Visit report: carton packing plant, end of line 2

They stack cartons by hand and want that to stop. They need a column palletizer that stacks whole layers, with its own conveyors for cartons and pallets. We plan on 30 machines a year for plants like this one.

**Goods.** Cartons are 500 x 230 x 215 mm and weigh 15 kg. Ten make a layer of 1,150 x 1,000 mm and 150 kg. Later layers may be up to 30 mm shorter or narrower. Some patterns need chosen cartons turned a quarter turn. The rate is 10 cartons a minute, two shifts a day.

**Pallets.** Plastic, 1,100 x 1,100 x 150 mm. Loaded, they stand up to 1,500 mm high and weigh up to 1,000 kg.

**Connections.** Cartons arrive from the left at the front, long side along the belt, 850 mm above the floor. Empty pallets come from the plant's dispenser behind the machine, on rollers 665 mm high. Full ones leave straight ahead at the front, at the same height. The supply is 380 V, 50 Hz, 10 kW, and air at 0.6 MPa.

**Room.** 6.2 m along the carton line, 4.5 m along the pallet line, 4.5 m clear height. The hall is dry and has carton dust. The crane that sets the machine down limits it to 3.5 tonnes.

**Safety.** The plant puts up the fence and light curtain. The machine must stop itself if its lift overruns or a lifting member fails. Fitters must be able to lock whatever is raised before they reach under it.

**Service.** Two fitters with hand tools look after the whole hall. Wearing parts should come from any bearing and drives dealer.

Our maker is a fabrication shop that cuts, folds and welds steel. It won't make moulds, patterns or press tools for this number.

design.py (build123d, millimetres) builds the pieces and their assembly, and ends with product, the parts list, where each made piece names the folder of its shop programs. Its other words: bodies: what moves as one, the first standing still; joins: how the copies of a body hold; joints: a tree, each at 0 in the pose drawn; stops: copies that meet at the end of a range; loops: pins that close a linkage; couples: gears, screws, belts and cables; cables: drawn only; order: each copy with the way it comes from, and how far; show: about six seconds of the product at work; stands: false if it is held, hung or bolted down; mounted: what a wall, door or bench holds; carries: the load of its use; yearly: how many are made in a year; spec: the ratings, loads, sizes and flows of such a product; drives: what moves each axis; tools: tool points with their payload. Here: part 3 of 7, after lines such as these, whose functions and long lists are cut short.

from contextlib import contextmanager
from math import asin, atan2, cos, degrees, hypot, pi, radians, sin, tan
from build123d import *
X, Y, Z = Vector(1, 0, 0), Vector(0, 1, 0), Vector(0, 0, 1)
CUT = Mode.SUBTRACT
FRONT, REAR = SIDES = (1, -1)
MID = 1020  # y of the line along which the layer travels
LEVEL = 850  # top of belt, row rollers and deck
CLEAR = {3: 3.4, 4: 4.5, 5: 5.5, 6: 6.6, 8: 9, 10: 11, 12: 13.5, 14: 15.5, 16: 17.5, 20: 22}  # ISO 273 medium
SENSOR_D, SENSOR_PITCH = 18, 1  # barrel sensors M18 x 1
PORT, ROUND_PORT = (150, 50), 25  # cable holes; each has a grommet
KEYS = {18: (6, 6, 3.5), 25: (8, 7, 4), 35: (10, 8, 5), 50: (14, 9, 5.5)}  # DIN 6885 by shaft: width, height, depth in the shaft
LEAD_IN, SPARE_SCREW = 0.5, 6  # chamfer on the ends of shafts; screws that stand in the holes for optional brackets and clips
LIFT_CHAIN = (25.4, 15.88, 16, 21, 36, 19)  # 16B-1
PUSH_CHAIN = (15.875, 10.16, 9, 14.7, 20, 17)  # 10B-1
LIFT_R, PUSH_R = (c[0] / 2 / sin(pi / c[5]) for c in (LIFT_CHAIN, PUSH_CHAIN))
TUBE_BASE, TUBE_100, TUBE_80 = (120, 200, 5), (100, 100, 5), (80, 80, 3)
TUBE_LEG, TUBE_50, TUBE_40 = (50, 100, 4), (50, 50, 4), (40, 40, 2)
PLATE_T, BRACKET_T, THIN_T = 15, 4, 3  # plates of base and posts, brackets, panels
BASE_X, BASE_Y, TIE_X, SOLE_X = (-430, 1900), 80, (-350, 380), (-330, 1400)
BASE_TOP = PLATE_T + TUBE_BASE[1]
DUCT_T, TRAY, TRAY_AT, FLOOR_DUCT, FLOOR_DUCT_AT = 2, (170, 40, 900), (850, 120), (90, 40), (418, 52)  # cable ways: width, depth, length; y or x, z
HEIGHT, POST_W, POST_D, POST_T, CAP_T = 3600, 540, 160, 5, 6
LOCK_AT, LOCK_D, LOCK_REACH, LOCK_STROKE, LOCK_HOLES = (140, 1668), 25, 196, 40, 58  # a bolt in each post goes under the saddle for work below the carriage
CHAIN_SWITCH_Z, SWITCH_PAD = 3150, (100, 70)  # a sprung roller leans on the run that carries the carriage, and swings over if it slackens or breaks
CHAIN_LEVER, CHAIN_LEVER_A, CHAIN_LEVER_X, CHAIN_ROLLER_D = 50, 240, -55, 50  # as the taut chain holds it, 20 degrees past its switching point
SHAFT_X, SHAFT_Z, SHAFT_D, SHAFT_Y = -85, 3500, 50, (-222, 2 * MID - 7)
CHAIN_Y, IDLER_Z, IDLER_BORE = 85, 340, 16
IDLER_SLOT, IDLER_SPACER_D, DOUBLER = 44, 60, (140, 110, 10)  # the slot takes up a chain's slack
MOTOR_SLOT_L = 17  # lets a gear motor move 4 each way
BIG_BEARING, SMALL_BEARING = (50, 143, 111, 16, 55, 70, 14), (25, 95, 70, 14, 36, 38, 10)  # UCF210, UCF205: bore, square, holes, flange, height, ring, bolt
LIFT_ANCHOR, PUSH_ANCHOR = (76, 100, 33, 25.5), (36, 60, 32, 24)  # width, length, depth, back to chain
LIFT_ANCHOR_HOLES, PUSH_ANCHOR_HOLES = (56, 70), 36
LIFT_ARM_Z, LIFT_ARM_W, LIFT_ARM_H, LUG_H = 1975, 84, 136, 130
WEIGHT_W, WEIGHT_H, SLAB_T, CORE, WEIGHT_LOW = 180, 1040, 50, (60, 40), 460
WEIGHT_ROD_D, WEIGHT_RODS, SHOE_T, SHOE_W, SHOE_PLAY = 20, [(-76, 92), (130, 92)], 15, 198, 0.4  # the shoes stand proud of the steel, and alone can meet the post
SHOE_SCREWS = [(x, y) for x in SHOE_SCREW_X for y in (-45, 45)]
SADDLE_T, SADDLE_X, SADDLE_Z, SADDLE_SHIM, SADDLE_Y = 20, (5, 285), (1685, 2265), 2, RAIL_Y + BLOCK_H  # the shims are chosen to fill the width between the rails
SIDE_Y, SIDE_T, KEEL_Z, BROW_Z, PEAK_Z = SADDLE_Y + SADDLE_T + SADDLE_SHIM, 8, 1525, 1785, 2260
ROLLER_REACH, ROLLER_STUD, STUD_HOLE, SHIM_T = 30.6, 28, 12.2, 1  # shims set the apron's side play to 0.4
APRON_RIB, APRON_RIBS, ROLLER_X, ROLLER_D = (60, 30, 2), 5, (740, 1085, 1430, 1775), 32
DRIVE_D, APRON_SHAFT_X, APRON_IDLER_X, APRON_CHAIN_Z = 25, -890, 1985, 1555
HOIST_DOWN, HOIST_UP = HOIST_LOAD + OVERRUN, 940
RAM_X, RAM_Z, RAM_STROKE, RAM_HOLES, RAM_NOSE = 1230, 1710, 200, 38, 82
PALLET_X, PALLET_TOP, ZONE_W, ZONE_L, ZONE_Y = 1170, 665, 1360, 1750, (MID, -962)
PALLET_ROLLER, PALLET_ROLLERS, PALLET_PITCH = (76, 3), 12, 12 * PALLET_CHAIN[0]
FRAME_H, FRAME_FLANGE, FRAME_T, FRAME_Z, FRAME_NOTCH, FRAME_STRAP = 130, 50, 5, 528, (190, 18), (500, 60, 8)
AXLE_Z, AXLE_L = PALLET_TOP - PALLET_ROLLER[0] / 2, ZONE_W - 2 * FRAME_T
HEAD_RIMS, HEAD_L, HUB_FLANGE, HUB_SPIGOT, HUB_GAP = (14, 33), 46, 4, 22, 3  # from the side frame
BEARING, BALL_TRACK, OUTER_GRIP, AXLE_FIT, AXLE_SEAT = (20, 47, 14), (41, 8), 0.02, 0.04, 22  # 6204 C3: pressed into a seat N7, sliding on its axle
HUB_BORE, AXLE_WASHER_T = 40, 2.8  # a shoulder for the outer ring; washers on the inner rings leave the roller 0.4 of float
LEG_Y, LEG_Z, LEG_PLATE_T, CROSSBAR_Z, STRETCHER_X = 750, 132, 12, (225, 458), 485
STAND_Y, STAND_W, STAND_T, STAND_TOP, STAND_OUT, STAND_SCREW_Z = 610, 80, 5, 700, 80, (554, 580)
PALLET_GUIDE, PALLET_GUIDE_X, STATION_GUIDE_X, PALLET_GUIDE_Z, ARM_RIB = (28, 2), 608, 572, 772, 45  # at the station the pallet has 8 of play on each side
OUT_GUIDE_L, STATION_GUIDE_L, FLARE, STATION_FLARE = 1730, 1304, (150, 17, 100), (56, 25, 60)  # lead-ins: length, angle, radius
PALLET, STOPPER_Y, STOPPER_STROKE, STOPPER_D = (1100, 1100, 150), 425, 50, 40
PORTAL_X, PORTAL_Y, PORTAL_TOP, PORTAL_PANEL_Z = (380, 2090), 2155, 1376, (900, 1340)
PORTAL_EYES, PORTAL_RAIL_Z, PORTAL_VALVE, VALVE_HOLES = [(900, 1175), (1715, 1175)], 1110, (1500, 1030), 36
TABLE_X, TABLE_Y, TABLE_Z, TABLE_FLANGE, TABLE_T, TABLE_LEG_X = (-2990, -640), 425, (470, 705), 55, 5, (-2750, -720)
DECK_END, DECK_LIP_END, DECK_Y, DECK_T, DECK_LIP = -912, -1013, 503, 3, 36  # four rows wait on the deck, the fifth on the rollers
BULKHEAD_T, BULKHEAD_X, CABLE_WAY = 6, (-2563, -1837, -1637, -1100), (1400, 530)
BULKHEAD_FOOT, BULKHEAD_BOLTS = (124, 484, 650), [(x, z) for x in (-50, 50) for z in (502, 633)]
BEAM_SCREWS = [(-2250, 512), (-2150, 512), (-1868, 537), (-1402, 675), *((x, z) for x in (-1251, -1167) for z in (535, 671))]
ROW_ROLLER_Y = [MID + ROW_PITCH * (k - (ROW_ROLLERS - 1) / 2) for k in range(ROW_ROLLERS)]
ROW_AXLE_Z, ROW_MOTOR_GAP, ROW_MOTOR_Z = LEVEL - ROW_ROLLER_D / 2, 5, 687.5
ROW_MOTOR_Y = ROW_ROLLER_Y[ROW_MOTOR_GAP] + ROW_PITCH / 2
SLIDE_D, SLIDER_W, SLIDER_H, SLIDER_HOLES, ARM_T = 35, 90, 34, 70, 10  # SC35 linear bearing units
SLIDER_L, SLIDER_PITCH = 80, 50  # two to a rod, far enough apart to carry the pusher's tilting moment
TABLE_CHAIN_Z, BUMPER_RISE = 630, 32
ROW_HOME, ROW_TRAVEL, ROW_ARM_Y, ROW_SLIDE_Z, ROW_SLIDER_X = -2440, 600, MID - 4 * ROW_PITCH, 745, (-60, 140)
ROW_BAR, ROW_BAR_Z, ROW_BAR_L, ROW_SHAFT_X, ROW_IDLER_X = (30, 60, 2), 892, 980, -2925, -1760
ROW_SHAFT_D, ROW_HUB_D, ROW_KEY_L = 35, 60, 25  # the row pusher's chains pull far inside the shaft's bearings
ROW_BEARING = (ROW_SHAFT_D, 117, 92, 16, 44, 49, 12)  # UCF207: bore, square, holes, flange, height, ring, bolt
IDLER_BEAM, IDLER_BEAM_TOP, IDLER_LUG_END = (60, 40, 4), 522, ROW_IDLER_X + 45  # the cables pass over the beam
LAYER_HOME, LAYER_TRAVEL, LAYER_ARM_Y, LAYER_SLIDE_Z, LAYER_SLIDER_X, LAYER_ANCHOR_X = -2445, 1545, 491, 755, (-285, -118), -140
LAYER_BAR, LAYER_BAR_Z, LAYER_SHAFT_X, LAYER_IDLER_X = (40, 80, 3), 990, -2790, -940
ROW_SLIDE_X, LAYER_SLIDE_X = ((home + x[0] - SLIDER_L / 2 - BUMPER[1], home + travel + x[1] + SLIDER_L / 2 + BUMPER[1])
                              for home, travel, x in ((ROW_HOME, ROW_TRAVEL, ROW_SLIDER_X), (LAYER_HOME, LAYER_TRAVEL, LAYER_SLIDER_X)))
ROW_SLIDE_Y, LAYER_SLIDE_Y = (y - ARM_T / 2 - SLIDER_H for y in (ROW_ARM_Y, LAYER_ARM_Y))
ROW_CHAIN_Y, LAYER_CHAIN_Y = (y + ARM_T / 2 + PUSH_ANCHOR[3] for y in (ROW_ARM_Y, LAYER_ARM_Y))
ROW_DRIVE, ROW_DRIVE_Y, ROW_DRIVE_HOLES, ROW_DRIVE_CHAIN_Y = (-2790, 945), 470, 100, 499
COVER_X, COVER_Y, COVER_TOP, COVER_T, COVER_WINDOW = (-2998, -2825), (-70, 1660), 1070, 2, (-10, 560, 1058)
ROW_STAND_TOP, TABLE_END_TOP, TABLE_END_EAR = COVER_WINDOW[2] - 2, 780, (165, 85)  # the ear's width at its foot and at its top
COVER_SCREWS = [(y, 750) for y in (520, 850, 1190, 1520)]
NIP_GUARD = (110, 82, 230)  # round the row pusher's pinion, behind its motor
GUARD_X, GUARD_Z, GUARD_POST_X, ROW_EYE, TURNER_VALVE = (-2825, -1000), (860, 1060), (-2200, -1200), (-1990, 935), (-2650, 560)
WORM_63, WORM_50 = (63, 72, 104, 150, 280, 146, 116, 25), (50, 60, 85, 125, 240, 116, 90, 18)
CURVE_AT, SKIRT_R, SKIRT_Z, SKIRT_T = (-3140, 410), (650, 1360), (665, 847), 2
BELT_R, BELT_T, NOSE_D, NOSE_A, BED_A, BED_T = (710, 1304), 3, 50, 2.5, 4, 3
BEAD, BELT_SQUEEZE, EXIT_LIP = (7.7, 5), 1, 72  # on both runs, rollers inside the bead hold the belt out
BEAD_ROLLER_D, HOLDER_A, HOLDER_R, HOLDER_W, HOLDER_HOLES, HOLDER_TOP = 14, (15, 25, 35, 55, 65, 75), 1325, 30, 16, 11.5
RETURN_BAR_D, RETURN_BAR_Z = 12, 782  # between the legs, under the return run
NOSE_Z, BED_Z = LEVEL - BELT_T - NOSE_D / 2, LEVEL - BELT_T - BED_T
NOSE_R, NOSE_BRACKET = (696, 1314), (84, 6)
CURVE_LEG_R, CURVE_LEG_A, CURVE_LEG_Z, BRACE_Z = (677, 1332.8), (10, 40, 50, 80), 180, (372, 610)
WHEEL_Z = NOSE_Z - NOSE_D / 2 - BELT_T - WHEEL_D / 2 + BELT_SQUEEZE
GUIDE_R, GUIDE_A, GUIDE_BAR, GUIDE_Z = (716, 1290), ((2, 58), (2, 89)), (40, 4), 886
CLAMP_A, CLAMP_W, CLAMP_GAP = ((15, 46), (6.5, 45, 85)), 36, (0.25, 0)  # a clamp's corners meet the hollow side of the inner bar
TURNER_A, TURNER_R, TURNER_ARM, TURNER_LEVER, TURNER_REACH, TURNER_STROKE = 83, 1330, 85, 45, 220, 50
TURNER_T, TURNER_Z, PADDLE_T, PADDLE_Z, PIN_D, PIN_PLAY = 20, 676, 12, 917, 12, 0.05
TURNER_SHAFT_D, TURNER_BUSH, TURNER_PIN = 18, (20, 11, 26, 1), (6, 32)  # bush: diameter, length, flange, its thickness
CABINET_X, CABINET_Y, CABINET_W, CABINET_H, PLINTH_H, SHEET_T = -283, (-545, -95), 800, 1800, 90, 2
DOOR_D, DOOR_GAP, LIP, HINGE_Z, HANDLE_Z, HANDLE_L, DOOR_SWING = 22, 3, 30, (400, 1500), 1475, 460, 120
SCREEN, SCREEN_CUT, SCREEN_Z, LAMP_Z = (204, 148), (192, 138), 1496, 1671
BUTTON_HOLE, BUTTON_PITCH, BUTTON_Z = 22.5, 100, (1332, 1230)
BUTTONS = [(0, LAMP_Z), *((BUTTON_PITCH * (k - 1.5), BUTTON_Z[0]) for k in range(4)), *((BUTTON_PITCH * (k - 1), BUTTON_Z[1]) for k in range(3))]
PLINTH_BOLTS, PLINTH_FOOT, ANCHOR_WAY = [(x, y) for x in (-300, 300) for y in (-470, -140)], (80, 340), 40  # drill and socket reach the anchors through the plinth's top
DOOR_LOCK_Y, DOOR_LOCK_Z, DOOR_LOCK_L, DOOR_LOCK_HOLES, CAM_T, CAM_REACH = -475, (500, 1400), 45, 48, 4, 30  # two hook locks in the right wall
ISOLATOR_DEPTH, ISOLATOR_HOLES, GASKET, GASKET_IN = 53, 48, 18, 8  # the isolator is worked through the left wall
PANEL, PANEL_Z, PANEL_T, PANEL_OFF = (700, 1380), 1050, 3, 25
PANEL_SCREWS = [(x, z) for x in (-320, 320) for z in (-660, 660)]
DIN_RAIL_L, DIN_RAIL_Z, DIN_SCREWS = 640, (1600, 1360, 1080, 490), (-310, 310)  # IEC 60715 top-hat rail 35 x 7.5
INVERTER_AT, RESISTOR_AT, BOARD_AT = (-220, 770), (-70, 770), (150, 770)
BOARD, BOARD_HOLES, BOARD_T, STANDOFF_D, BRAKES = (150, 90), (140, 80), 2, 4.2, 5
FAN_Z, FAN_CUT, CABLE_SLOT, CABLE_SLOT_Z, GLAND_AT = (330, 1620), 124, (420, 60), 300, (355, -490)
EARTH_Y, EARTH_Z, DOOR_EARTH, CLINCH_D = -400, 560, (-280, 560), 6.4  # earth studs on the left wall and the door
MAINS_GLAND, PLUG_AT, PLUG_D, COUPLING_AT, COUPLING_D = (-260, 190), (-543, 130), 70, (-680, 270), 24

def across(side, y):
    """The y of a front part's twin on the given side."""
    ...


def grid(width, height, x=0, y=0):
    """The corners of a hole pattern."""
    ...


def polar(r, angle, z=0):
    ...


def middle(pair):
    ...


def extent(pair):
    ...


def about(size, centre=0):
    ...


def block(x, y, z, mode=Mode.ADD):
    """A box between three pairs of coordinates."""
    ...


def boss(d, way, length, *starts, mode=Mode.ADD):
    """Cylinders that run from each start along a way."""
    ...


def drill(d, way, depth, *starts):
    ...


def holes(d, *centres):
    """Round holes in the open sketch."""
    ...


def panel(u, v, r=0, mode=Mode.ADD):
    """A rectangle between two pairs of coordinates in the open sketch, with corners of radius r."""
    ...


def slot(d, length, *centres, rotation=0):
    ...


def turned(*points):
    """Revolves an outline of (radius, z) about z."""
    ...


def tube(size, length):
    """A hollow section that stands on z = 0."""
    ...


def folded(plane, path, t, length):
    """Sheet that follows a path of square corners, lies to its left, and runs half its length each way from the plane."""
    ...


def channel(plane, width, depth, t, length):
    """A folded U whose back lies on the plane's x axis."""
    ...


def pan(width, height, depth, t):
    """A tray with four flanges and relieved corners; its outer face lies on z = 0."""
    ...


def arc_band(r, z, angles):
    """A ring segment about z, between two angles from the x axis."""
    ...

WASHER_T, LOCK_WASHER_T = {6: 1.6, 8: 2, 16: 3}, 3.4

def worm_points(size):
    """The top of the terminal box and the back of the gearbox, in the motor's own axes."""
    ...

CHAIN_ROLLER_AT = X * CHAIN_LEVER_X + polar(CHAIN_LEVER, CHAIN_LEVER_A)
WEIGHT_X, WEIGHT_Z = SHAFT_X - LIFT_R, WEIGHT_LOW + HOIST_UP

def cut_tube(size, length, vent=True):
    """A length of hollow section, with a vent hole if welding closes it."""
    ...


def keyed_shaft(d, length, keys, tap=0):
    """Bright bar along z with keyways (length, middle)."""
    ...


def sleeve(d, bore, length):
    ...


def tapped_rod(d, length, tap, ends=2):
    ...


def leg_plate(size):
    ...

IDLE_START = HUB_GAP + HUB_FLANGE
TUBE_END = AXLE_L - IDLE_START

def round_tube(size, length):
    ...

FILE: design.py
def make_roller_tube():
    return round_tube(PALLET_ROLLER, TUBE_END - HEAD_L)


def make_idle_tube():
    return round_tube(PALLET_ROLLER, TUBE_END - IDLE_START)


def make_roller_hub():
    """Its flange bears on z = 0; the seat, which opens toward the side frame, takes a 6204."""
    d, wall = PALLET_ROLLER
    spigot, seat, floor = d / 2 - wall + 0.02, (BEARING[1] - OUTER_GRIP) / 2, BEARING[2] - HUB_FLANGE
    with BuildPart() as hub:
        turned((seat + 0.5, -HUB_FLANGE), (d / 2 - 1, -HUB_FLANGE), (d / 2, 1 - HUB_FLANGE), (d / 2, 0), (spigot, 0), (spigot, HUB_SPIGOT - 1), (spigot - 1, HUB_SPIGOT),
               (HUB_BORE / 2, HUB_SPIGOT), (HUB_BORE / 2, floor), (seat, floor), (seat, 0.5 - HUB_FLANGE))
    return hub.part


AXLE_SEATS = (0, AXLE_SEAT), (AXLE_L - AXLE_SEAT, AXLE_L)


def make_roller_axle():
    """Its ends are ground for the bearings' inner rings."""
    with BuildPart() as axle:
        boss(BEARING[0] - AXLE_FIT, Z, AXLE_L, (0, 0, 0))
        boss(BEARING[0], Z, AXLE_L - 2 * AXLE_SEAT, (0, 0, AXLE_SEAT))
        drill(10, Z, 25, (0, 0, 0), (0, 0, AXLE_L - 25))
    return axle.part


STAND_HOLES = (-55, -30)


def make_guide_stand():
    """Lies against the side frame's outer face at x = 0."""
    with BuildPart() as stand:
        folded(Plane.XZ, [(0, FRAME_Z + 14), (0, STAND_TOP), (-STAND_OUT, STAND_TOP)], STAND_T, STAND_W)
        drill(CLEAR[8], -X, STAND_T, *((0, 0, z) for z in STAND_SCREW_Z))
        drill(CLEAR[8], -Z, STAND_T, *((x, 0, STAND_TOP) for x in STAND_HOLES))
    return stand.part


def make_guide_rib():
    top = STAND_TOP - STAND_T
    with BuildPart() as rib:
        with BuildSketch(Plane.XZ):
            Polygon((-STAND_T, top - 130), (-STAND_T, top - 10), (-STAND_T - 10, top), (5 - STAND_OUT, top), (5 - STAND_OUT, top - 10), (-STAND_T - 10, top - 130), align=None)
        extrude(amount=STAND_T / 2, both=True)
    return rib.part


def arm_reach(guide_x):
    """From the side frame's outer face to the far face of a guide arm's upright."""
    return ZONE_W / 2 - guide_x + STAND_T / 2


def guide_arm(guide_x):
    reach = arm_reach(guide_x)
    with BuildPart() as arm:
        folded(Plane.XZ, [(5 - STAND_OUT, STAND_TOP), (reach, STAND_TOP), (reach, PALLET_GUIDE_Z - PALLET_GUIDE[0] / 2)], STAND_T, STAND_W)
        with BuildSketch(Plane.XY.offset(STAND_TOP)):
            with Locations((middle(STAND_HOLES), 0)):
                SlotOverall(extent(STAND_HOLES) + 24, CLEAR[8])  # sets the width between the guides
        extrude(amount=STAND_T, mode=CUT)
    return arm.part


def make_guide_arm():
    return guide_arm(PALLET_GUIDE_X)


def make_station_arm():
    return guide_arm(STATION_GUIDE_X)


def make_arm_rib():
    """Stands in the corner of a guide arm, which lies on the origin."""
    with BuildPart() as rib:
        with BuildSketch(Plane.XZ):
            Polygon((-8, 0), (0, 8), (0, ARM_RIB), (-6, ARM_RIB), (-ARM_RIB - 15, 6), (-ARM_RIB - 15, 0), align=None)
        extrude(amount=STAND_T / 2, both=True)
    return rib.part


def make_outfeed_guide():
    return round_tube(PALLET_GUIDE, OUT_GUIDE_L)


FLARE_STRAIGHT = OUT_GUIDE_L - FLARE[0] - 50


def flare_end(flare):
    """From the end of a guide's straight part to the end of its lead-in, which turns toward +x."""
    length, angle, r = flare
    return Pos(r, 0, 0) * Rot(0, angle, 0) * Pos(-r, 0, length)


def flared(straight, flare, both):
    """A tube along z whose straight part starts at the origin."""
    (d, wall), (length, angle, r) = PALLET_GUIDE, flare
    with BuildPart() as guide:
        with BuildLine(Plane.XZ) as path:
            Line((0, 0), (0, straight))
            for z, way in ((straight, 1), (0, -1))[:1 + both]:
                JernArc((0, z), (0, way), r, -angle * way)
                PolarLine((r * (1 - cos(radians(angle))), z + way * r * sin(radians(angle))), length, way * (90 - angle))
        wire = path.wire()
        with BuildSketch(Plane(wire @ 0, z_dir=wire % 0)) as section:
            Circle(d / 2)
            Circle(d / 2 - wall, mode=CUT)
        sweep(section.sketch, path=wire)
    return guide.part


def make_flared_guide():
    return flared(FLARE_STRAIGHT, FLARE, False)


def make_station_guide():
    return flared(STATION_GUIDE_L, STATION_FLARE, True)


STOPPER_Z = CROSSBAR_Z[1] + TUBE_LEG[0] / 2
STOPPER_HOLES = RAM_HOLES + STOPPER_D - 16


def make_stopper_plate():
    with BuildPart() as plate:
        with BuildSketch():
            panel(about(140), (MID - LEG_Y - STOPPER_Y - TUBE_LEG[1] / 2, 55), 8)
            holes(STOPPER_D + 4, (0, 0))
            holes(CLEAR[6], *grid(STOPPER_HOLES, STOPPER_HOLES))
        extrude(amount=PLATE_T)
    return plate.part


def make_portal_leg():
    return cut_tube(TUBE_LEG, PORTAL_TOP - TUBE_LEG[1] - PLATE_T, vent=False)


def make_portal_beam():
    return cut_tube(TUBE_LEG, extent(PORTAL_X), vent=False)


def make_portal_panel():
    with BuildPart() as plate:
        with BuildSketch(Plane.XZ):
            panel((PORTAL_X[0] + 40, PORTAL_X[1] - 40), PORTAL_PANEL_Z, 4)
            holes(SENSOR_D, *PORTAL_EYES)
            holes(CLEAR[6], *((x, PORTAL_VALVE[1]) for x in about(VALVE_HOLES, PORTAL_VALVE[0])))
        extrude(amount=-THIN_T)
    return plate.part


def make_hose_rail():
    with BuildPart() as rail:
        folded(Plane.YZ, [(-36, 0), (0, 0), (0, 36)], THIN_T, extent(PORTAL_X) - 2 * TUBE_LEG[1] - 40)
    return rail.part


# ---------------------------------------------------------------- forming table

TABLE_IN = TABLE_Y + TABLE_T
ROW_SHAFT_Y = (TABLE_Y - ROW_BEARING[4] - 2, across(REAR, TABLE_Y - ROW_BEARING[4] - 2))
LAYER_SHAFT_Y = (TABLE_Y - SMALL_BEARING[4] - 2, across(REAR, TABLE_Y) + worm_points(WORM_63)[1] + 16)
ROW_KEYS = [(ROW_KEY_L, across(side, ROW_CHAIN_Y + 9)) for side in SIDES] + [(ROW_KEY_L, ROW_DRIVE_CHAIN_Y + 9)]
LAYER_KEYS = [(22, across(side, LAYER_CHAIN_Y + 9)) for side in SIDES] + [(80, across(REAR, TABLE_Y) + 80)]
TABLE_BOLTS = [(x + u, z) for x in BULKHEAD_X[2:] for u, z in BULKHEAD_BOLTS]


def table_beam(side):
    with BuildPart() as beam:
        (low, high), plane = TABLE_Z, Plane.YZ.offset(middle(TABLE_X))
        folded(plane, [(TABLE_FLANGE, high), (0, high), (0, low), (TABLE_FLANGE, low)], TABLE_T, extent(TABLE_X))
        with BuildSketch(Plane.XZ):
            shafts = ((ROW_SHAFT_X, ROW_BEARING), (LAYER_SHAFT_X, SMALL_BEARING))
            for x, bearing in shafts:
                with Locations((x, TABLE_CHAIN_Z)):
                    Circle((bearing[0] + 11) / 2)
            for x, bearing in shafts[:2 if side == FRONT else 1]:
                with Locations(*grid(bearing[2], bearing[2], x, TABLE_CHAIN_Z)):
                    Circle(CLEAR[bearing[6]] / 2)
            if side == REAR:
                with Locations(*grid(WORM_63[6], WORM_63[6], LAYER_SHAFT_X, TABLE_CHAIN_Z)):
                    Circle(CLEAR[8] / 2)
            else:
                with Locations(*((x, TURNER_VALVE[1]) for x in about(VALVE_HOLES, TURNER_VALVE[0]))):
                    Circle(CLEAR[6] / 2)
                with Locations(*BEAM_SCREWS):
                    Circle(SPARE_SCREW / 2)
            with Locations((LAYER_IDLER_X, TABLE_CHAIN_Z)):
                SlotOverall(IDLER_SLOT, CLEAR[16])
            with Locations(*TABLE_BOLTS):
                Circle(CLEAR[8] / 2)
        extrude(amount=-TABLE_T, mode=CUT)
        if side == REAR:
            mirror(about=Plane.XZ, mode=Mode.REPLACE)
    return beam.part


def make_front_table_beam():
    return table_beam(FRONT)


def make_rear_table_beam():
    return table_beam(REAR)


def make_table_leg():
    return cut_tube(TUBE_LEG, TABLE_Z[0] - LEG_Z, vent=False)


def make_table_end():
    """An ear at its front braces the row motor's stand."""
    rear, (foot_y, top_y) = across(REAR, TABLE_Y), (TABLE_Y + width for width in TABLE_END_EAR)
    with BuildPart() as plate:
        with BuildSketch(Plane.YZ) as outline:
            Polygon((TABLE_Y, TABLE_Z[0]), (rear, TABLE_Z[0]), (rear, TABLE_END_TOP), (foot_y, TABLE_END_TOP), (top_y, ROW_STAND_TOP), (TABLE_Y, ROW_STAND_TOP), align=None)
            fillet(outline.vertices(), 4)
            holes(6, *COVER_SCREWS)
        extrude(amount=-BULKHEAD_T)
    return plate.part

def bulkhead(rollers=False, rods=False, bolted=False):
    """A plate across the table, notched for the layer pusher and its chains. It carries the row rollers, the row pusher's rods, both or neither."""
    low, top, neck, edge = TABLE_Z[0] + 14, LEVEL - DECK_T, TABLE_CHAIN_Z - 62, TABLE_IN + SIDE_T * bolted
    half = [(edge, low), (edge, neck), (LAYER_CHAIN_Y + 18, neck), (LAYER_CHAIN_Y + 18, 790), (DECK_Y + 8, 806), (DECK_Y + 8, top)]
    with BuildPart() as plate:
        with BuildSketch(Plane.YZ):
            Polygon(*half, *((across(REAR, y), z) for y, z in half[::-1]), align=None)
            slot(*PORT[::-1], CABLE_WAY)
            for side in SIDES:
                if rollers:
                    panel(about(27, across(side, ROW_CHAIN_Y)), about(116, TABLE_CHAIN_Z), 5, CUT)
                if rods:
                    holes(CLEAR[12], (across(side, ROW_SLIDE_Y), ROW_SLIDE_Z))
                    holes(6, (across(side, ROW_SLIDE_Y), ROW_SLIDE_Z + BUMPER_RISE))
            if rollers:
                holes(CLEAR[8], *((y, ROW_AXLE_Z) for y in ROW_ROLLER_Y))
            if rollers and rods:
                holes(WORM_50[7] + 10, (ROW_MOTOR_Y, ROW_MOTOR_Z))
                slot(CLEAR[8], MOTOR_SLOT_L, *grid(WORM_50[6], WORM_50[6], ROW_MOTOR_Y, ROW_MOTOR_Z), rotation=90)
                holes(SENSOR_D, (across(REAR, ROW_SLIDE_Y), ROW_SLIDE_Z - BUMPER_RISE))
            else:
                panel(about(400, MID), (560, 740), 30, CUT)
            if rollers and not rods:  # the leading sliders pass through
                panel(about(2 * (MID - ROW_SLIDE_Y + SLIDER_H + 6), MID), about(SLIDER_W + 10, ROW_SLIDE_Z), 6, CUT)
        extrude(amount=BULKHEAD_T / 2, both=True)
    return plate.part


def make_drive_bulkhead():
    return bulkhead(rollers=True, rods=True)


def make_roller_bulkhead():
    return bulkhead(rollers=True)


def make_rod_bulkhead():
    return bulkhead(rods=True, bolted=True)


def make_deck_bulkhead():
    return bulkhead(bolted=True)


def make_bulkhead_foot():
    with BuildPart() as foot:
        with BuildSketch(Plane.XZ):
            panel(about(BULKHEAD_FOOT[0]), BULKHEAD_FOOT[1:], 5)
            holes(8, *BULKHEAD_BOLTS)
        extrude(amount=SIDE_T / 2, both=True)
    return foot.part


def make_idler_beam():
    """Takes the pull of the row pusher's chains from the idler lugs to the table's beams."""
    return cut_tube(IDLER_BEAM, 2 * (MID - TABLE_IN))


def make_idler_lug():
    with BuildPart() as lug:
        with BuildSketch(Plane.XZ):
            panel((BULKHEAD_X[1] + BULKHEAD_T / 2, IDLER_LUG_END), (IDLER_BEAM_TOP, TABLE_CHAIN_Z + 40))
            slot(CLEAR[16], 40, (ROW_IDLER_X, TABLE_CHAIN_Z))
        extrude(amount=SIDE_T / 2, both=True)
    return lug.part


LAYER_IDLER_GAP = LAYER_CHAIN_Y - TABLE_IN - DOUBLER[2] - (PUSH_CHAIN[2] + 9) / 2


def make_layer_idler_spacer():
    return sleeve(IDLER_SPACER_D, IDLER_BORE + 0.5, LAYER_IDLER_GAP)


DECK_X = (BULKHEAD_X[1] - BULKHEAD_T / 2, DECK_LIP_END)


def make_deck():
    with BuildPart() as deck:
        channel(Plane.YZ, 2 * (MID - DECK_Y), DECK_LIP, DECK_T, extent(DECK_X))
        block((0, DECK_END - middle(DECK_X)), about(2 * (MID - DECK_Y - 2 * DECK_T - 1)), (0, DECK_T))  # the tongue reaches to the apron
    return deck.part


def make_rod_bracket():
    with BuildPart() as bracket:
        with BuildSketch(Plane.YZ):
            panel(about(46), (TABLE_Z[1], LAYER_SLIDE_Z + 48))
            holes(CLEAR[12], (0, LAYER_SLIDE_Z))
            holes(6, (0, LAYER_SLIDE_Z + BUMPER_RISE))
        extrude(amount=ARM_T / 2, both=True)
    return bracket.part


def make_layer_slide_rod():
    return tapped_rod(SLIDE_D, extent(LAYER_SLIDE_X), 12)


def make_row_slide_rod():
    return tapped_rod(SLIDE_D, extent(ROW_SLIDE_X), 12)


def slider_screws(sliders, z=0):
    return [point for x in sliders for point in grid(SLIDER_PITCH, SLIDER_HOLES, x, z)]


def arm_holes(sliders, z, anchor):
    holes(CLEAR[8], *slider_screws(sliders, z), *((x, TABLE_CHAIN_Z + PUSH_R) for x in about(PUSH_ANCHOR_HOLES, anchor)))


def make_row_arm():
    """x runs from the pusher's face; its toe reaches forward under the rollers to the second slider."""
    (left, heel), toe, (under, over) = about(SLIDER_L, ROW_SLIDER_X[0]), ROW_SLIDER_X[1] + SLIDER_L / 2, about(SLIDER_W, ROW_SLIDE_Z)
    low, top, back = TABLE_CHAIN_Z + 22, ROW_BAR_Z + ROW_BAR[1] / 2 - 5, -ROW_BAR[0]
    with BuildPart() as arm:
        with BuildSketch(Plane.XZ):
            Polygon((left, low), (heel, low), (heel, under), (toe, under), (toe, over), (back, over), (back, top), (back - 36, top), (back - 46, over), (left, over), align=None)
            arm_holes(ROW_SLIDER_X, ROW_SLIDE_Z, ROW_SLIDER_X[0])
        extrude(amount=ARM_T / 2, both=True)
    return arm.part


def make_row_bar():
    return cut_tube((*ROW_BAR[:2], 4), ROW_BAR_L, vent=False)


def make_layer_arm():
    """x runs from the pusher's face."""
    left, right, (sole, instep) = LAYER_SLIDER_X[0] - SLIDER_L / 2, LAYER_SLIDER_X[1] + SLIDER_L / 2, about(SLIDER_W + 6, LAYER_SLIDE_Z)
    low, (near, far), (under, top) = TABLE_CHAIN_Z + 22, about(70, LAYER_ANCHOR_X), about(LAYER_BAR[1] + 12, LAYER_BAR_Z)
    with BuildPart() as arm:
        with BuildSketch(Plane.XZ) as outline:
            Polygon((left, sole), (near - 10, sole), (near, low), (far, low), (far + 10, sole), (right, sole), (right, 880), (0, under), (0, top), (right - 35, top), (near - 25, instep), (left, instep), align=None)
            fillet(outline.vertices(), 5)
            arm_holes(LAYER_SLIDER_X, LAYER_SLIDE_Z, LAYER_ANCHOR_X)
        extrude(amount=ARM_T / 2, both=True)
    return arm.part


def make_layer_bar():
    return cut_tube((*LAYER_BAR[:2], 4), 2 * (MID - LAYER_ARM_Y) - ARM_T)


def make_row_shaft():
    return keyed_shaft(ROW_SHAFT_D, extent(ROW_SHAFT_Y), [(size, y - ROW_SHAFT_Y[0]) for size, y in ROW_KEYS])


def make_layer_shaft():
    return keyed_shaft(DRIVE_D, extent(LAYER_SHAFT_Y), [(size, y - LAYER_SHAFT_Y[0]) for size, y in LAYER_KEYS])


def make_row_motor_stand():
    """Its foot stands back, out of the layer pusher's way; its left edge is welded to the table's end."""
    left, right, low, toe = TABLE_X[0], ROW_DRIVE[0] + 70, TABLE_Z[1], LAYER_SLIDE_X[0] - ARM_T - 15
    with BuildPart() as stand:
        with BuildSketch(Plane.XZ):
            Polygon((left, low), (toe, low), (toe, 830), (right, 870), (right, ROW_STAND_TOP), (left, ROW_STAND_TOP), align=None)
            holes(DRIVE_D + 11, ROW_DRIVE)
            slot(CLEAR[8], MOTOR_SLOT_L, *grid(ROW_DRIVE_HOLES, ROW_DRIVE_HOLES, *ROW_DRIVE), rotation=90)
        extrude(amount=-SIDE_T)
    return stand.part


def make_row_stop():
    """Ends the row; it stands on the drive bulkhead and the deck."""
    with BuildPart() as stop:
        with BuildSketch(Plane.XZ):
            (left, right), low = BULKHEAD_X[:2], LEVEL - DECK_T
            Polygon((left - 27, low - 36), (left - 3, low - 36), (left - 3, low), (left + 20, low), (left + 20, LEVEL + 6), (right - 3, LEVEL + 6), (right - 3, LEVEL), (right + 30, LEVEL), (right + 30, LEVEL + 56), (left - 27, LEVEL + 56), align=None)
        extrude(amount=-BULKHEAD_T)
    return stop.part


def make_drive_cover():
    (left, right), (near, far, sill) = COVER_X, COVER_WINDOW
    with BuildPart() as cover:
        folded(Plane.XZ.offset(-middle(COVER_Y)), [(right, TABLE_Z[1]), (right, COVER_TOP), (left + COVER_T, COVER_TOP)], COVER_T, extent(COVER_Y))
        block((right - COVER_T, right), (near, far), (TABLE_Z[1], sill), CUT)
    return cover.part


def make_nip_guard():
    """Its back lies on y = 0 and its top on z = 0; it runs from the drive cover at x = 0, and its flanges reach to the motor's stand."""
    (width, depth, height), relief = NIP_GUARD, 2.5 * COVER_T
    with BuildPart() as guard:
        folded(Plane.XY.offset(-(height + relief) / 2), [(width, -depth), (width, 0), (0, 0)], COVER_T, height - relief)
        folded(Plane.YZ.offset((width - relief) / 2), [(0, -height), (0, 0), (-depth, 0)], COVER_T, width - relief)
    return guard.part


def make_cover_back():
    with BuildPart() as plate:
        with BuildSketch(Plane.YZ):
            panel(COVER_Y, (TABLE_Z[1], COVER_TOP))
            holes(CLEAR[6], *COVER_SCREWS)
        extrude(amount=COVER_T)
    return plate.part


def make_cover_end():
    with BuildPart() as plate:
        with BuildSketch(Plane.XZ):
            panel(COVER_X, (TABLE_Z[1], COVER_TOP), 2 * COVER_T)
        extrude(amount=COVER_T / 2, both=True)
    return plate.part


LAYER_HOME_EYE = (LAYER_HOME + LAYER_SLIDER_X[1], 885)


def make_rear_guard():
    (low, high), plane = GUARD_Z, Plane.YZ.offset(middle(GUARD_X))
    with BuildPart() as guard:
        folded(plane, [(40, high), (0, high), (0, low), (40, low)], THIN_T, extent(GUARD_X))
        drill(SENSOR_D, Y, THIN_T, *((x, 0, z) for x, z in (ROW_EYE, LAYER_HOME_EYE)))
    return guard.part


def make_guard_post():
    beam = across(REAR, TABLE_Y)
    with BuildPart() as plate:
        with BuildSketch(Plane.YZ):
            Polygon((beam, 580), (beam + 30, 580), (COVER_Y[1] + 40, 700), (COVER_Y[1] + 40, GUARD_Z[0]), (COVER_Y[1] - 10, GUARD_Z[0]), (COVER_Y[1] - 10, 710), (beam, 680), align=None)
        extrude(amount=BULKHEAD_T / 2, both=True)
    return plate.part


# ---------------------------------------------------------------- belt curve: its pieces are built about its centre, with the entry on +x

CLAMP_HOLE, CHORD_START = 48, TUBE_40[0] / 2


def clamp_radius(outer):
    return GUIDE_R[outer] + (1 if outer else -1) * (GUIDE_BAR[1] + CLAMP_GAP[outer] + CLAMP_HOLE)


def make_bed():
    with BuildPart() as bed:
        arc_band((SKIRT_R[0] + SKIRT_T, SKIRT_R[1] - SKIRT_T), (0, BED_T), (BED_A, 90 - BED_A))
        drill(CLEAR[6], Z, BED_T, *(polar(clamp_radius(outer), a) for outer in (0, 1) for a in CLAMP_A[outer]))
        drill(CLEAR[6], Z, BED_T, *(Vector(HOLDER_R, y).rotate(Axis.Z, a) for a in HOLDER_A for y in about(HOLDER_HOLES)))
        drill(TURNER_BUSH[0] + 2, Z, BED_T, polar(TURNER_R, TURNER_A))
    return bed.part


def make_outer_skirt():
    with BuildPart() as skirt:
        arc_band((SKIRT_R[1] - SKIRT_T, SKIRT_R[1]), SKIRT_Z, (0, 90))
    return skirt.part


def make_inner_skirt():
    with BuildPart() as skirt:
        arc_band((SKIRT_R[0], SKIRT_R[0] + SKIRT_T), SKIRT_Z, (0, 90))
    return skirt.part


MOTOR_GUARD_A = (CURVE_LEG_A[1] - 1, CURVE_LEG_A[2] + 1)


def make_motor_guard():
    with BuildPart() as guard:
        arc_band((SKIRT_R[1] - SKIRT_T, SKIRT_R[1]), (BRACE_Z[0] - 10, SKIRT_Z[0]), MOTOR_GUARD_A)
    return guard.part


def make_exit_plate():
    """Closes the curve's end, and carries the cartons over to the first row roller."""
    with BuildPart() as plate:
        folded(Plane.XZ.offset(-middle(SKIRT_R)), [(0, SKIRT_Z[0]), (0, LEVEL - 1), (-EXIT_LIP, LEVEL - 1)], THIN_T, extent(SKIRT_R))
    return plate.part


def make_curve_leg():
    return cut_tube(TUBE_50, BED_Z - CURVE_LEG_Z, vent=False)


def make_curve_leg_plate():
    return leg_plate(TUBE_50)


def make_radial_brace():
    return cut_tube(TUBE_40, extent(CURVE_LEG_R) - TUBE_50[0])


def make_return_bar():
    with BuildPart() as bar:
        boss(RETURN_BAR_D, Z, extent(CURVE_LEG_R) - TUBE_50[0], (0, 0, 0))
    return bar.part


def chord_place(r, angles):
    """How far from the centre a brace between two legs lies, and half its length."""
    half, side = radians(extent(angles) / 2), TUBE_50[0] / 2
    return r * cos(half) + side * sin(half), r * sin(half) - side * cos(half)


def chord(r, angles):
    """A brace between two legs, mitred to their sides; +x points away from the centre."""
    length, lean = chord_place(r, angles)[1], extent(angles) / 2
    with BuildPart() as brace:
        tube(TUBE_40, 2 * (length + CHORD_START))
        split(bisect_by=Plane((0, 0, CHORD_START), z_dir=Z.rotate(Axis.Y, lean)))
        split(bisect_by=Plane((0, 0, CHORD_START + 2 * length), z_dir=-Z.rotate(Axis.Y, -lean)))
    return brace.part


def make_outer_chord():
    return chord(CURVE_LEG_R[1], CURVE_LEG_A[:2])


def make_inner_chord():
    return chord(CURVE_LEG_R[0], CURVE_LEG_A[:2])


def make_middle_chord():
    return chord(CURVE_LEG_R[1], CURVE_LEG_A[1:3])


def make_nose_bracket():
    """The roller's axis lies on z; y is up."""
    length, t = NOSE_BRACKET
    with BuildPart() as bracket:
        with BuildSketch():
            panel((-22, length - 22), about(2 * (BED_Z - NOSE_Z)))
            slot(CLEAR[8], 20, (0, 0))  # tensions the belt
        extrude(amount=t / 2, both=True)
    return bracket.part


def make_wheel_motor_plate():
    with BuildPart() as plate:
        with BuildSketch(Plane.YZ):
            low = BRACE_Z[0] + TUBE_40[1] / 2
            Polygon((-135, low), (135, low), (135, low + 40), (66, WHEEL_Z + 62), (-66, WHEEL_Z + 62), (-135, low + 40), align=None)
            holes(WORM_50[7] + 10, (0, WHEEL_Z))
            slot(CLEAR[8], MOTOR_SLOT_L, *grid(WORM_50[6], WORM_50[6], 0, WHEEL_Z), rotation=90)  # sets the squeeze on the belt
        extrude(amount=BULKHEAD_T)
    return plate.part


PINCH_Z = NOSE_Z - NOSE_D / 2 + ROLLER_D / 2


def make_pinch_lug():
    with BuildPart() as lug:
        with BuildSketch(Plane.YZ):
            panel(about(60), (PINCH_Z - 14, BED_Z))
            holes(STUD_HOLE, (0, PINCH_Z))
        extrude(amount=-SIDE_T)
    return lug.part


def guide_bar(outer):
    with BuildPart() as bar:
        arc_band(sorted((GUIDE_R[outer], GUIDE_R[outer] + GUIDE_BAR[1] * (1 if outer else -1))), about(GUIDE_BAR[0]), GUIDE_A[outer])
    return bar.part


def make_outer_guide_bar():
    return guide_bar(1)


def make_inner_guide_bar():
    return guide_bar(0)


def make_guide_clamp():
    """Stands on the bed at z = 0; its nose meets the guide bar at x = 0."""
    rise = GUIDE_Z - BED_Z - BED_T
    with BuildPart() as clamp:
        folded(Plane.XZ, [(CLAMP_HOLE + 12, BRACKET_T), (28, BRACKET_T), (28, rise + BRACKET_T / 2), (0, rise + BRACKET_T / 2)], BRACKET_T, CLAMP_W)
        drill(CLEAR[6], Z, BRACKET_T, (CLAMP_HOLE, 0, 0))
    return clamp.part


TURNER_EYE_Z = TURNER_Z + TURNER_T
TURNER_BASE_Z = TURNER_EYE_Z + TURNER_BUSH[3] + 1


def make_turner_base():
    """Holds the turner's lower bush on the side of the last outer leg; x runs outward from that leg's middle, y with the belt."""
    x, y, _ = polar(TURNER_R, TURNER_A - CURVE_LEG_A[-1]) - X * CURVE_LEG_R[1]
    with BuildPart() as base:
        with BuildSketch() as outline:
            panel(about(40, x + 2), (TUBE_50[1] / 2, y + 20))
            fillet(outline.vertices().group_by(Axis.Y)[-1], 14)
            holes(TURNER_BUSH[0], (x, y))
        extrude(amount=PADDLE_T)
    return base.part


def make_pivot_boss():
    """Stands on the bed, and holds the turner's upper bush."""
    return sleeve(34, TURNER_BUSH[0], PADDLE_Z - TURNER_BUSH[3] - BED_Z - BED_T)


def make_anchor_boss():
    """Stands on the last radial brace, and takes the cylinder's eye."""
    return sleeve(28, 10, TURNER_EYE_Z - BRACE_Z[1] - TUBE_40[1] / 2)


def make_turner_shaft():
    with BuildPart() as shaft:
        boss(TURNER_SHAFT_D, Z, PADDLE_Z + PADDLE_T - TURNER_Z, (0, 0, 0))
        drill(TURNER_PIN[0], Y, TURNER_SHAFT_D, (0, -TURNER_SHAFT_D / 2, TURNER_T / 2))
    return shaft.part


def make_turner_crank():
    half = TURNER_PIN[1] / 2
    with BuildPart() as crank:
        with BuildSketch():
            panel((-half, TURNER_LEVER + 12), (-half, half), 12)
            holes(TURNER_SHAFT_D + PIN_PLAY, (0, 0))
            holes(10, (TURNER_LEVER, 0))
        extrude(amount=TURNER_T)
        drill(TURNER_PIN[0], Y, 2 * half, (0, -half, TURNER_T / 2))
    return crank.part


def make_turner_paddle():
    """Swings over the outer guide, and carries the rubber nose."""
    with BuildPart() as paddle:
        with BuildSketch() as outline:
            Polygon((-17, -17), (17, -17), (TURNER_ARM + 9, -9), (TURNER_ARM + 9, 9), (17, 17), (-17, 17), align=None)
            fillet(outline.vertices(), 7)
            holes(TURNER_SHAFT_D + PIN_PLAY, (0, 0))
            holes(8, (TURNER_ARM, 0))
        extrude(amount=PADDLE_T)
    return paddle.part


def make_eye_stand():
    with BuildPart() as stand:
        with BuildSketch(Plane.YZ):
            panel(about(40), (0, 108))
            holes(SENSOR_D, (0, 86))
        extrude(amount=BULKHEAD_T)
    return stand.part


# ---------------------------------------------------------------- control cabinet: x runs from its middle

SHELL_Y = (CABINET_Y[0] + DOOR_D + DOOR_GAP, CABINET_Y[1])
SHELL_Z = (PLINTH_H + SHEET_T, CABINET_H - SHEET_T)
DOOR_Z = (PLINTH_H + DOOR_GAP, CABINET_H)
PANEL_Y = CABINET_Y[1] - SHEET_T - PANEL_OFF - PANEL_T
CATCH_Z, PLINTH_FOOT_PITCH, ISOLATOR_Y = 950, CABINET_W - 2 * THIN_T - PLINTH_FOOT[0], PANEL_Y - ISOLATOR_DEPTH
RAIL_POINTS = [(x, z) for x in DIN_SCREWS for z in DIN_RAIL_Z]
DEVICE_POINTS = [(x, z) for x, centre in (INVERTER_AT, RESISTOR_AT) for z in about(220, centre)]


def make_plinth():
    with BuildPart() as plinth:
        pan(CABINET_W, extent(CABINET_Y), PLINTH_H, THIN_T)
        drill(CLEAR[10], Z, THIN_T, *((x, middle(CABINET_Y) - y, 0) for x, y in PLINTH_BOLTS))
        drill(ANCHOR_WAY, Z, THIN_T, *grid(PLINTH_FOOT_PITCH, PLINTH_FOOT[1]))
    return plinth.part


def make_plinth_foot():
    """Takes two M12 floor anchors."""
    with BuildPart() as foot:
        with BuildSketch():
            Rectangle(PLINTH_FOOT[0], extent(CABINET_Y) - 2 * THIN_T)
            holes(CLEAR[12], *((0, y) for y in about(PLINTH_FOOT[1])))
        extrude(amount=FRAME_T)
    return foot.part


def make_cabinet_shell():
    w, (front, back) = CABINET_W / 2, SHELL_Y
    with BuildPart() as shell:
        folded(Plane.XY.offset(middle(SHELL_Z)), [(w - LIP, front), (w, front), (w, back), (-w, back), (-w, front), (LIP - w, front)], SHEET_T, extent(SHELL_Z))
        for z in FAN_Z:
            block((-w, SHEET_T - w), about(FAN_CUT, middle(SHELL_Y)), about(FAN_CUT, z), CUT)
        with BuildSketch(Plane.XZ.offset(-back)):
            panel(about(CABLE_SLOT[0]), about(CABLE_SLOT[1], CABLE_SLOT_Z), 20)
        extrude(amount=SHEET_T, mode=CUT)
        drill(CLEAR[5], -X, SHEET_T, *((w, front + 38, z) for z in about(44, CATCH_Z)))
        drill(BUTTON_HOLE, -X, SHEET_T, *((w, DOOR_LOCK_Y, z) for z in DOOR_LOCK_Z))
        drill(CLEAR[5], -X, SHEET_T, *((w, DOOR_LOCK_Y, z) for centre in DOOR_LOCK_Z for z in about(DOOR_LOCK_HOLES, centre)))
        drill(12, X, SHEET_T, (-w, ISOLATOR_Y, DIN_RAIL_Z[0]))
        drill(CLEAR[5], X, SHEET_T, *((-w, y, z) for y, z in grid(ISOLATOR_HOLES, ISOLATOR_HOLES, ISOLATOR_Y, DIN_RAIL_Z[0])))
        drill(25.5, -Y, SHEET_T, (MAINS_GLAND[0], back, MAINS_GLAND[1]))
    return shell.part


def make_lock_keeper():
    """x runs from the lock's axis to its foot on the door, y along that axis from the middle of its cam."""
    door = DOOR_LOCK_Y - CABINET_Y[0] - SHEET_T
    with BuildPart() as keeper:
        folded(Plane.XZ, [(CAM_REACH - 8, -CAM_T / 2), (door, -CAM_T / 2), (door, 70)], CAM_T, 28)
        block((CAM_REACH, CAM_REACH + 15), about(12), about(CAM_T), CUT)
    return keeper.part


def cabinet_plate(d, points):
    """Its flange carries the shell's lips on for the door's gasket; the reliefs beside it are welded shut."""
    (front, back), width = SHELL_Y, CABINET_W - 2 * LIP
    with BuildPart() as plate:
        with BuildSketch():
            panel(about(CABINET_W), SHELL_Y, 2 * SHEET_T)
            panel(about(width + 2 * SHEET_T), (front, front + 3 * SHEET_T), mode=CUT)
        extrude(amount=SHEET_T)
        folded(Plane.YZ, [(front, SHEET_T + LIP), (front, 0), (back, 0)], SHEET_T, width)
        drill(d, Z, SHEET_T, *points)
    return plate.part


def make_cabinet_roof():
    """Upside down."""
    return cabinet_plate(20.5, [(-GLAND_AT[0], GLAND_AT[1])])


def make_cabinet_floor():
    return cabinet_plate(CLEAR[10], PLINTH_BOLTS)


def make_door():
    """Its face lies on z = 0; y points down."""
    with BuildPart() as door:
        pan(CABINET_W, extent(DOOR_Z), DOOR_D, SHEET_T)
        drill(BUTTON_HOLE, Z, SHEET_T, *((x, middle(DOOR_Z) - z, 0) for x, z in BUTTONS))
        block(about(SCREEN_CUT[0]), about(SCREEN_CUT[1], middle(DOOR_Z) - SCREEN_Z), (0, SHEET_T), CUT)
        drill(CLEAR[5], -X, SHEET_T, *((CABINET_W / 2, middle(DOOR_Z) - z, 14) for z in about(HANDLE_L, HANDLE_Z)))
    return door.part


def make_panel_stud():
    with BuildPart() as stud:
        turned((4, 0), (11.5, 0), (12, 0.5), (12, PANEL_OFF - 0.5), (11.5, PANEL_OFF), (4, PANEL_OFF))
    return stud.part


def make_mounting_panel():
    """Its face lies on z = 0; y is the height above the floor."""
    with BuildPart() as plate:
        with BuildSketch():
            panel(about(PANEL[0]), about(PANEL[1], PANEL_Z), 6)
            holes(CLEAR[8], *((x, PANEL_Z + z) for x, z in PANEL_SCREWS))
            holes(CLINCH_D, *RAIL_POINTS, *DEVICE_POINTS)
            holes(STANDOFF_D, *grid(*BOARD_HOLES, *BOARD_AT))
        extrude(amount=-PANEL_T)
    return plate.part


def make_brake_board():
    with BuildPart() as board:
        with BuildSketch():
            Rectangle(*BOARD)
            holes(3.2, *grid(*BOARD_HOLES))
        extrude(amount=BOARD_T)
    return board.part


# ---------------------------------------------------------------- where each copy stands, in the order of assembly

PLACES, BODIES, ORDER = {}, {"frame": []}, [[]]
JOINS, JOINTS, STOPS, COUPLES, DRIVES = [], [], [], [], []


def at(x, y, z, up=Z, right=None):
    """A place whose z axis points up and whose x axis points right."""
    return Location(Plane((x, y, z), x_dir=right or (Y if abs(up.X) > 0.5 else X), z_dir=up))


def flipped(side, x, y, z):
    """At the rear it is turned over about x."""
    return at(x, across(side, y), z, Z * side, X)


def spun(side, x, y, z):
    """At the rear it is turned about z."""
    return at(x, across(side, y), z, Z, X * side)


def inward(side, x, y, z):
    """Its z axis points toward the machine's middle."""
    return at(x, across(side, y), z, Y * side, X)


def listed(vector):
    return [round(v, 5) for v in vector]


def axis_of(place):
    return Plane(place).z_dir


def copy_at(piece, place, body):
    PLACES.setdefault(piece, []).append(place)
    name = f"{piece}-{len(PLACES[piece])}"
    BODIES.setdefault(body, []).append(name)
    return name


def step(names, way, travel):
    """way: a direction, or the words of a step that doesn't come straight."""
    ORDER[-1].append({"put": names, **(way if isinstance(way, dict) else {"from": listed(way), "travel": travel})})


def moves(*ways):
    """Several straight moves, from a copy's place outward."""
    return {"path": [listed(way) for way in ways]}


def join(kind, name, *others):
    JOINS.extend([name, other, kind] for other in others)


def fit(piece, *places, way=None, travel=100, body="frame", **joins):
    """Copies that come in one step, along their own z unless a way is given."""
    names = [copy_at(piece, place, body) for place in places]
    step(names, way or axis_of(places[0]), travel)
    for kind, others in joins.items():
        for name in names:
            join(kind, name, *([others] if isinstance(others, str) else others))
    return names[0] if len(names) == 1 else names


def fit_unit(*parts, way=None, travel=100):
    """The parts (piece, place, body) of one bought unit."""
    names = [copy_at(*part) for part in parts]
    step(names, way or axis_of(parts[0][1]), travel)
    return names


def fasten(piece, frame, points=((0, 0),), z=0, body="frame", way=None):
    """Screws or nuts at points of a frame, with their heads toward its +z."""
    size = piece.split("M")[-1].split("x")
    return fit(piece, *(frame * Pos(x, y, z) for x, y in points), way=way, travel=int(size[-1]) + 2, body=body)


def fasten_plastic(d, length, frame, points, z, body):
    """Screws on large washers."""
    fasten(f"Large washer M{d}", frame, points, z, body)
    fasten(f"Screw M{d}x{length}", frame, points, z + WASHER_T[d], body)


def bolt_through(piece, frame, points, z, grip, body="frame", nuts=None):
    """Screws that bear at z, with lock nuts behind the grip; nuts: their way in, if it isn't straight."""
    d = int(piece.split("M")[-1].split("x")[0])
    fasten(piece, frame, points, z, body)
    fit(f"Lock nut M{d}", *(frame * Pos(x, y, z - grip) * OVER for x, y in points), way=nuts, travel=2 * d, body=body)


def grommet(size, frame, wall, body="frame"):
    fit("Grommet " + "x".join(map(str, size)), frame, travel=SIDE_T + 2, body=body, clamp=wall)


@contextmanager
def group(name, way=Z, travel=300):
    """What is built aside first."""
    ORDER.append([])
    yield
    steps = ORDER.pop()
    ORDER[-1].append({"group": name, "steps": steps})
    step(["@" + name], way, travel)


def joint(name, kind, on, point, axis, limits=None, **words):
    JOINTS.append({"name": name, "type": kind, "on": on, "moves": name, "at": listed(point), "axis": listed(axis), **({"range": limits} if limits else {}), **words})


def stop(name, value, *between):
    STOPS.append({"joint": name, "at": value, "between": list(between)})


def chained(follows, drive, between, chain, ratio=None):
    COUPLES.append({"follows": follows, "drive": drive, "between": between, "belt": chain, **({"ratio": ratio} if ratio else {})})


def drive(name, by, rated, peak, speed, brake=False):
    DRIVES.append({"joint": name, "by": by, "rated": round(rated), "peak": round(peak), "speed": round(speed), "brake": brake})


def gear_torque(kw, ratio, efficiency):
    """N m at the output of a four-pole gear motor."""
    return 9550 * kw / MOTOR_RPM * ratio * efficiency


MOTOR_RPM, OVERLOAD, AIR_FORCE = 1420, 1.5, 750  # a bore of 40 at 0.6 MPa
WOUND = {"in_place": "wound"}  # chains are threaded and closed with a joining link, the belt is hot-spliced
OVER = Rot(180, 0, 0)


def lock(frame, size, bore, z, body, way=None):
    """A set screw on the +y side of a hub."""
    return fasten(f"Set screw M{size[0]}x{size[1]}", frame * at(0, bore / 2 + size[1], z, Y), body=body, way=way)


def key(d, length, frame, z, body):
    return fit(f"Key {KEYS[d][0]}x{length}", frame * Pos(0, 0, z), way=Plane(frame).x_dir, travel=12, body=body)


def foot(frame, piece="Levelling foot", plate_z=LEG_Z - LEG_PLATE_T):
    """A foot with its lock nut, under a leg that stands at a frame on the floor."""
    fasten("Nut M20", frame * Pos(0, 0, plate_z) * OVER)
    fit(piece, frame, way=-Z, travel=120)


def leg(piece, frame, way, **joins):
    tube_ = fit(piece, frame * Pos(0, 0, LEG_Z), way=way, **joins)
    fit("Leg plate", frame * Pos(0, 0, LEG_Z), way=-Z, weld=tube_)
    return tube_


def idler(name, on, chain, frame, wall, spacer, gap, bolt, washer=True, bolt_way=None, wheel_way=None):
    """An idler sprocket at a frame on its chain's plane, bolted through a spacer to the wall behind it."""
    kind, half = "Lift" if chain == LIFT_CHAIN else "Push", (chain[2] + 9) / 2
    behind = frame * Pos(0, 0, -half - gap - wall) * OVER
    if washer:
        fasten("Washer M16", behind, body=on, way=bolt_way)
    fasten(bolt, behind, z=WASHER_T[16] * washer, body=on, way=bolt_way)
    fit(spacer, frame * Pos(0, 0, -half - gap), way=wheel_way, travel=gap + 55, body=on)
    rim, _ = fit_unit((f"{kind} idler rim", frame, name), (f"{kind} idler ring", frame, on), way=wheel_way, travel=60)
    fit("Lock nut M16", frame * Pos(0, 0, half), way=wheel_way, travel=35, body=on)
    joint(name, "hinge", on, frame.position, Y)
    return rim


FLANGE_BEARINGS = {DRIVE_D: ("Small", SMALL_BEARING, "Bolt M10x35", (6, 6)), ROW_SHAFT_D: ("Row", ROW_BEARING, "Bolt M12x40", (8, 10))}  # by bore: kind, sizes, through bolt, set screw


def flange_bearing(frame, shaft_body, body, nuts=0, bore=DRIVE_D):
    """A bearing unit that slides on to a shaft's end; nuts: the thickness of a wall that is too thin to tap."""
    kind, size, bolt, set_screw = FLANGE_BEARINGS[bore]
    pitch, flange, height = size[2:5]
    fit_unit((f"{kind} bearing housing", frame, body), (f"{kind} bearing insert", frame, shaft_body), travel=50)
    if nuts:
        bolt_through(bolt, frame, grid(pitch, pitch), flange, flange + nuts, body)
    else:
        fasten("Bolt M10x25", frame, grid(pitch, pitch), flange, body)
    lock(frame, set_screw, bore, height * 0.87, shaft_body)


def gear_motor(name, frame, pitch, wall, shaft_body, body="frame", travel=180, screws=None):
    """A flange-mounted gear motor, screwed on from behind its wall."""
    parts = fit_unit((f"{name} gear motor", frame, body), (f"{name} output", frame, shaft_body), travel=travel)
    fasten("Screw M8x20" if wall > 6 else "Screw M8x16", frame * OVER, grid(pitch, pitch), wall, body, screws)
    return parts


def cross_shaft(name, piece, x, y, z, keys, planes, d=DRIVE_D, sprocket="Push sprocket"):
    """A keyed shaft along y, pushed in from the front through its 10B sprockets at (side, y)."""
    frames = [inward(side, x, plane, z) for side, plane in planes]
    start = at(x, y[0], z, Y, X)
    sprockets = [fit(sprocket, frame, way=Z, travel=150, body=name) for frame in frames]
    with group(name, -Y, extent(y) + 50):
        fit(piece, start, body=name)
        for length, middle_y in keys:
            key(d, length, start, middle_y - y[0], name)
    for frame in frames:
        lock(frame, (6, 12), d, PUSH_CHAIN[2] / 2 + 18 * 0.6, name)
    return sprockets


def chain_slide(name, shaft, anchors, sprockets, idlers, chains, by, torque, gearing):
    """A slide that two 10B chains pull."""
    chained(shaft, name, [sprockets[0], anchors[0]], chains[0], degrees(1 / PUSH_R))
    for (idler_name, rim), sprocket, chain in zip(idlers, sprockets, chains):
        chained(idler_name, shaft, [rim, sprocket], chain)
    force = torque * 1000 / PUSH_R
    drive(name, by, force, force * OVERLOAD, MOTOR_RPM * 1.2 / gearing * PUSH_CHAIN[0] * PUSH_CHAIN[5] / 60, True)  # at 60 Hz


NAMES = {FRONT: "front", REAR: "rear"}
PART = {}  # copies that joints, stops and couples name
TRAY_X = TIE_X[0] - (TUBE_100[0] + TRAY[0]) / 2

CHAIN_SWITCHES = {side: inward(side, SHAFT_X + LIFT_R + (LIFT_CHAIN[3] + CHAIN_ROLLER_D) / 2, POST_T + PLATE_T, CHAIN_SWITCH_Z) * Pos(-CHAIN_ROLLER_AT) for side in SIDES}
LIFT_SPROCKETS = {side: inward(side, SHAFT_X, CHAIN_Y, SHAFT_Z) for side in SIDES}
CARRIAGE_LOCKS = {side: at(LOCK_AT[0], across(side, 0), LOCK_AT[1], -Y * side, X) for side in SIDES}


def hand_set(name, kind, frame, axis, travel, parts):
    """The joint of a bought unit that has its own detent and both its stops."""
    joint(name, kind, "frame", frame.position, axis, (0, travel), holds_by=parts)
    for value in (0, travel):
        stop(name, value, *parts[::-1])


def build_base():
    beams = {}
    for side in SIDES:
        y = across(side, BASE_Y)
        soles = fit("Sole plate", *(at(x, y, 0) for x in SOLE_X))
        beams[side] = fit("Base beam", at(BASE_X[0], y, BASE_TOP - TUBE_BASE[1] / 2, X, Y), way=Z, travel=250, weld=soles)
    fit("Floor duct", at(FLOOR_DUCT_AT[0], MID, FLOOR_DUCT_AT[1], -Z, Y), way=Z, travel=250, weld=list(beams.values()))
    ties = fit("Base tie", *(at(x, BASE_Y + TUBE_BASE[0] / 2, BASE_TOP - 65, Y, -X) for x in TIE_X), way=Z, travel=200, weld=list(beams.values()))
    fit("Cable tray", at(TRAY_X, *TRAY_AT, Z, Y), way=-X, weld=ties[0])
    for side in SIDES:
        PART["base pad", side] = fit("Base pad", flipped(side, 0, 0, BASE_TOP + PLATE_T / 2), way=Z, weld=beams[side])


def build_counterweight(side):
    body, frame = f"{NAMES[side]} weight", at(WEIGHT_X, across(side, CHAIN_Y), WEIGHT_Z)
    offset_y = (CORE[1] + SLAB_T) / 2
    first = fit("Weight slab", frame * Pos(0, -offset_y, 0), body=body)
    cores = fit("Weight core", *(frame * Pos(x, 0, 0) for x in about(CORE[0] + CORE[1])), way=Y, body=body, weld=first)
    second = fit("Weight slab", frame * Pos(0, offset_y, 0), way=Y, body=body, weld=cores)
    fit("Weight lug", frame * Pos(LIFT_ANCHOR[3], 0, WEIGHT_H), body=body, weld=[first, second])
    for z, way in ((-SHOE_T / 2, -Z), (WEIGHT_H + SHOE_T / 2, Z)):
        fit("Weight shoe", flipped(side, WEIGHT_X, CHAIN_Y, WEIGHT_Z + z), way=way, travel=160, body=body)
        fasten_plastic(8, 30, frame * at(0, 0, z, way), SHOE_SCREWS, SHOE_T / 2, body)
    seat = frame * at(LIFT_ANCHOR[3], 0, WEIGHT_H + LUG_H - LIFT_ANCHOR[1] / 2, -X)
    PART["weight anchor", side] = fit("Lift anchor", seat, body=body)
    fasten("Screw M10x45", seat * OVER, grid(*LIFT_ANCHOR_HOLES), SADDLE_T, body)
    joint(body, "slide", "frame", frame.position, Z, (-HOIST_UP, HOIST_DOWN))
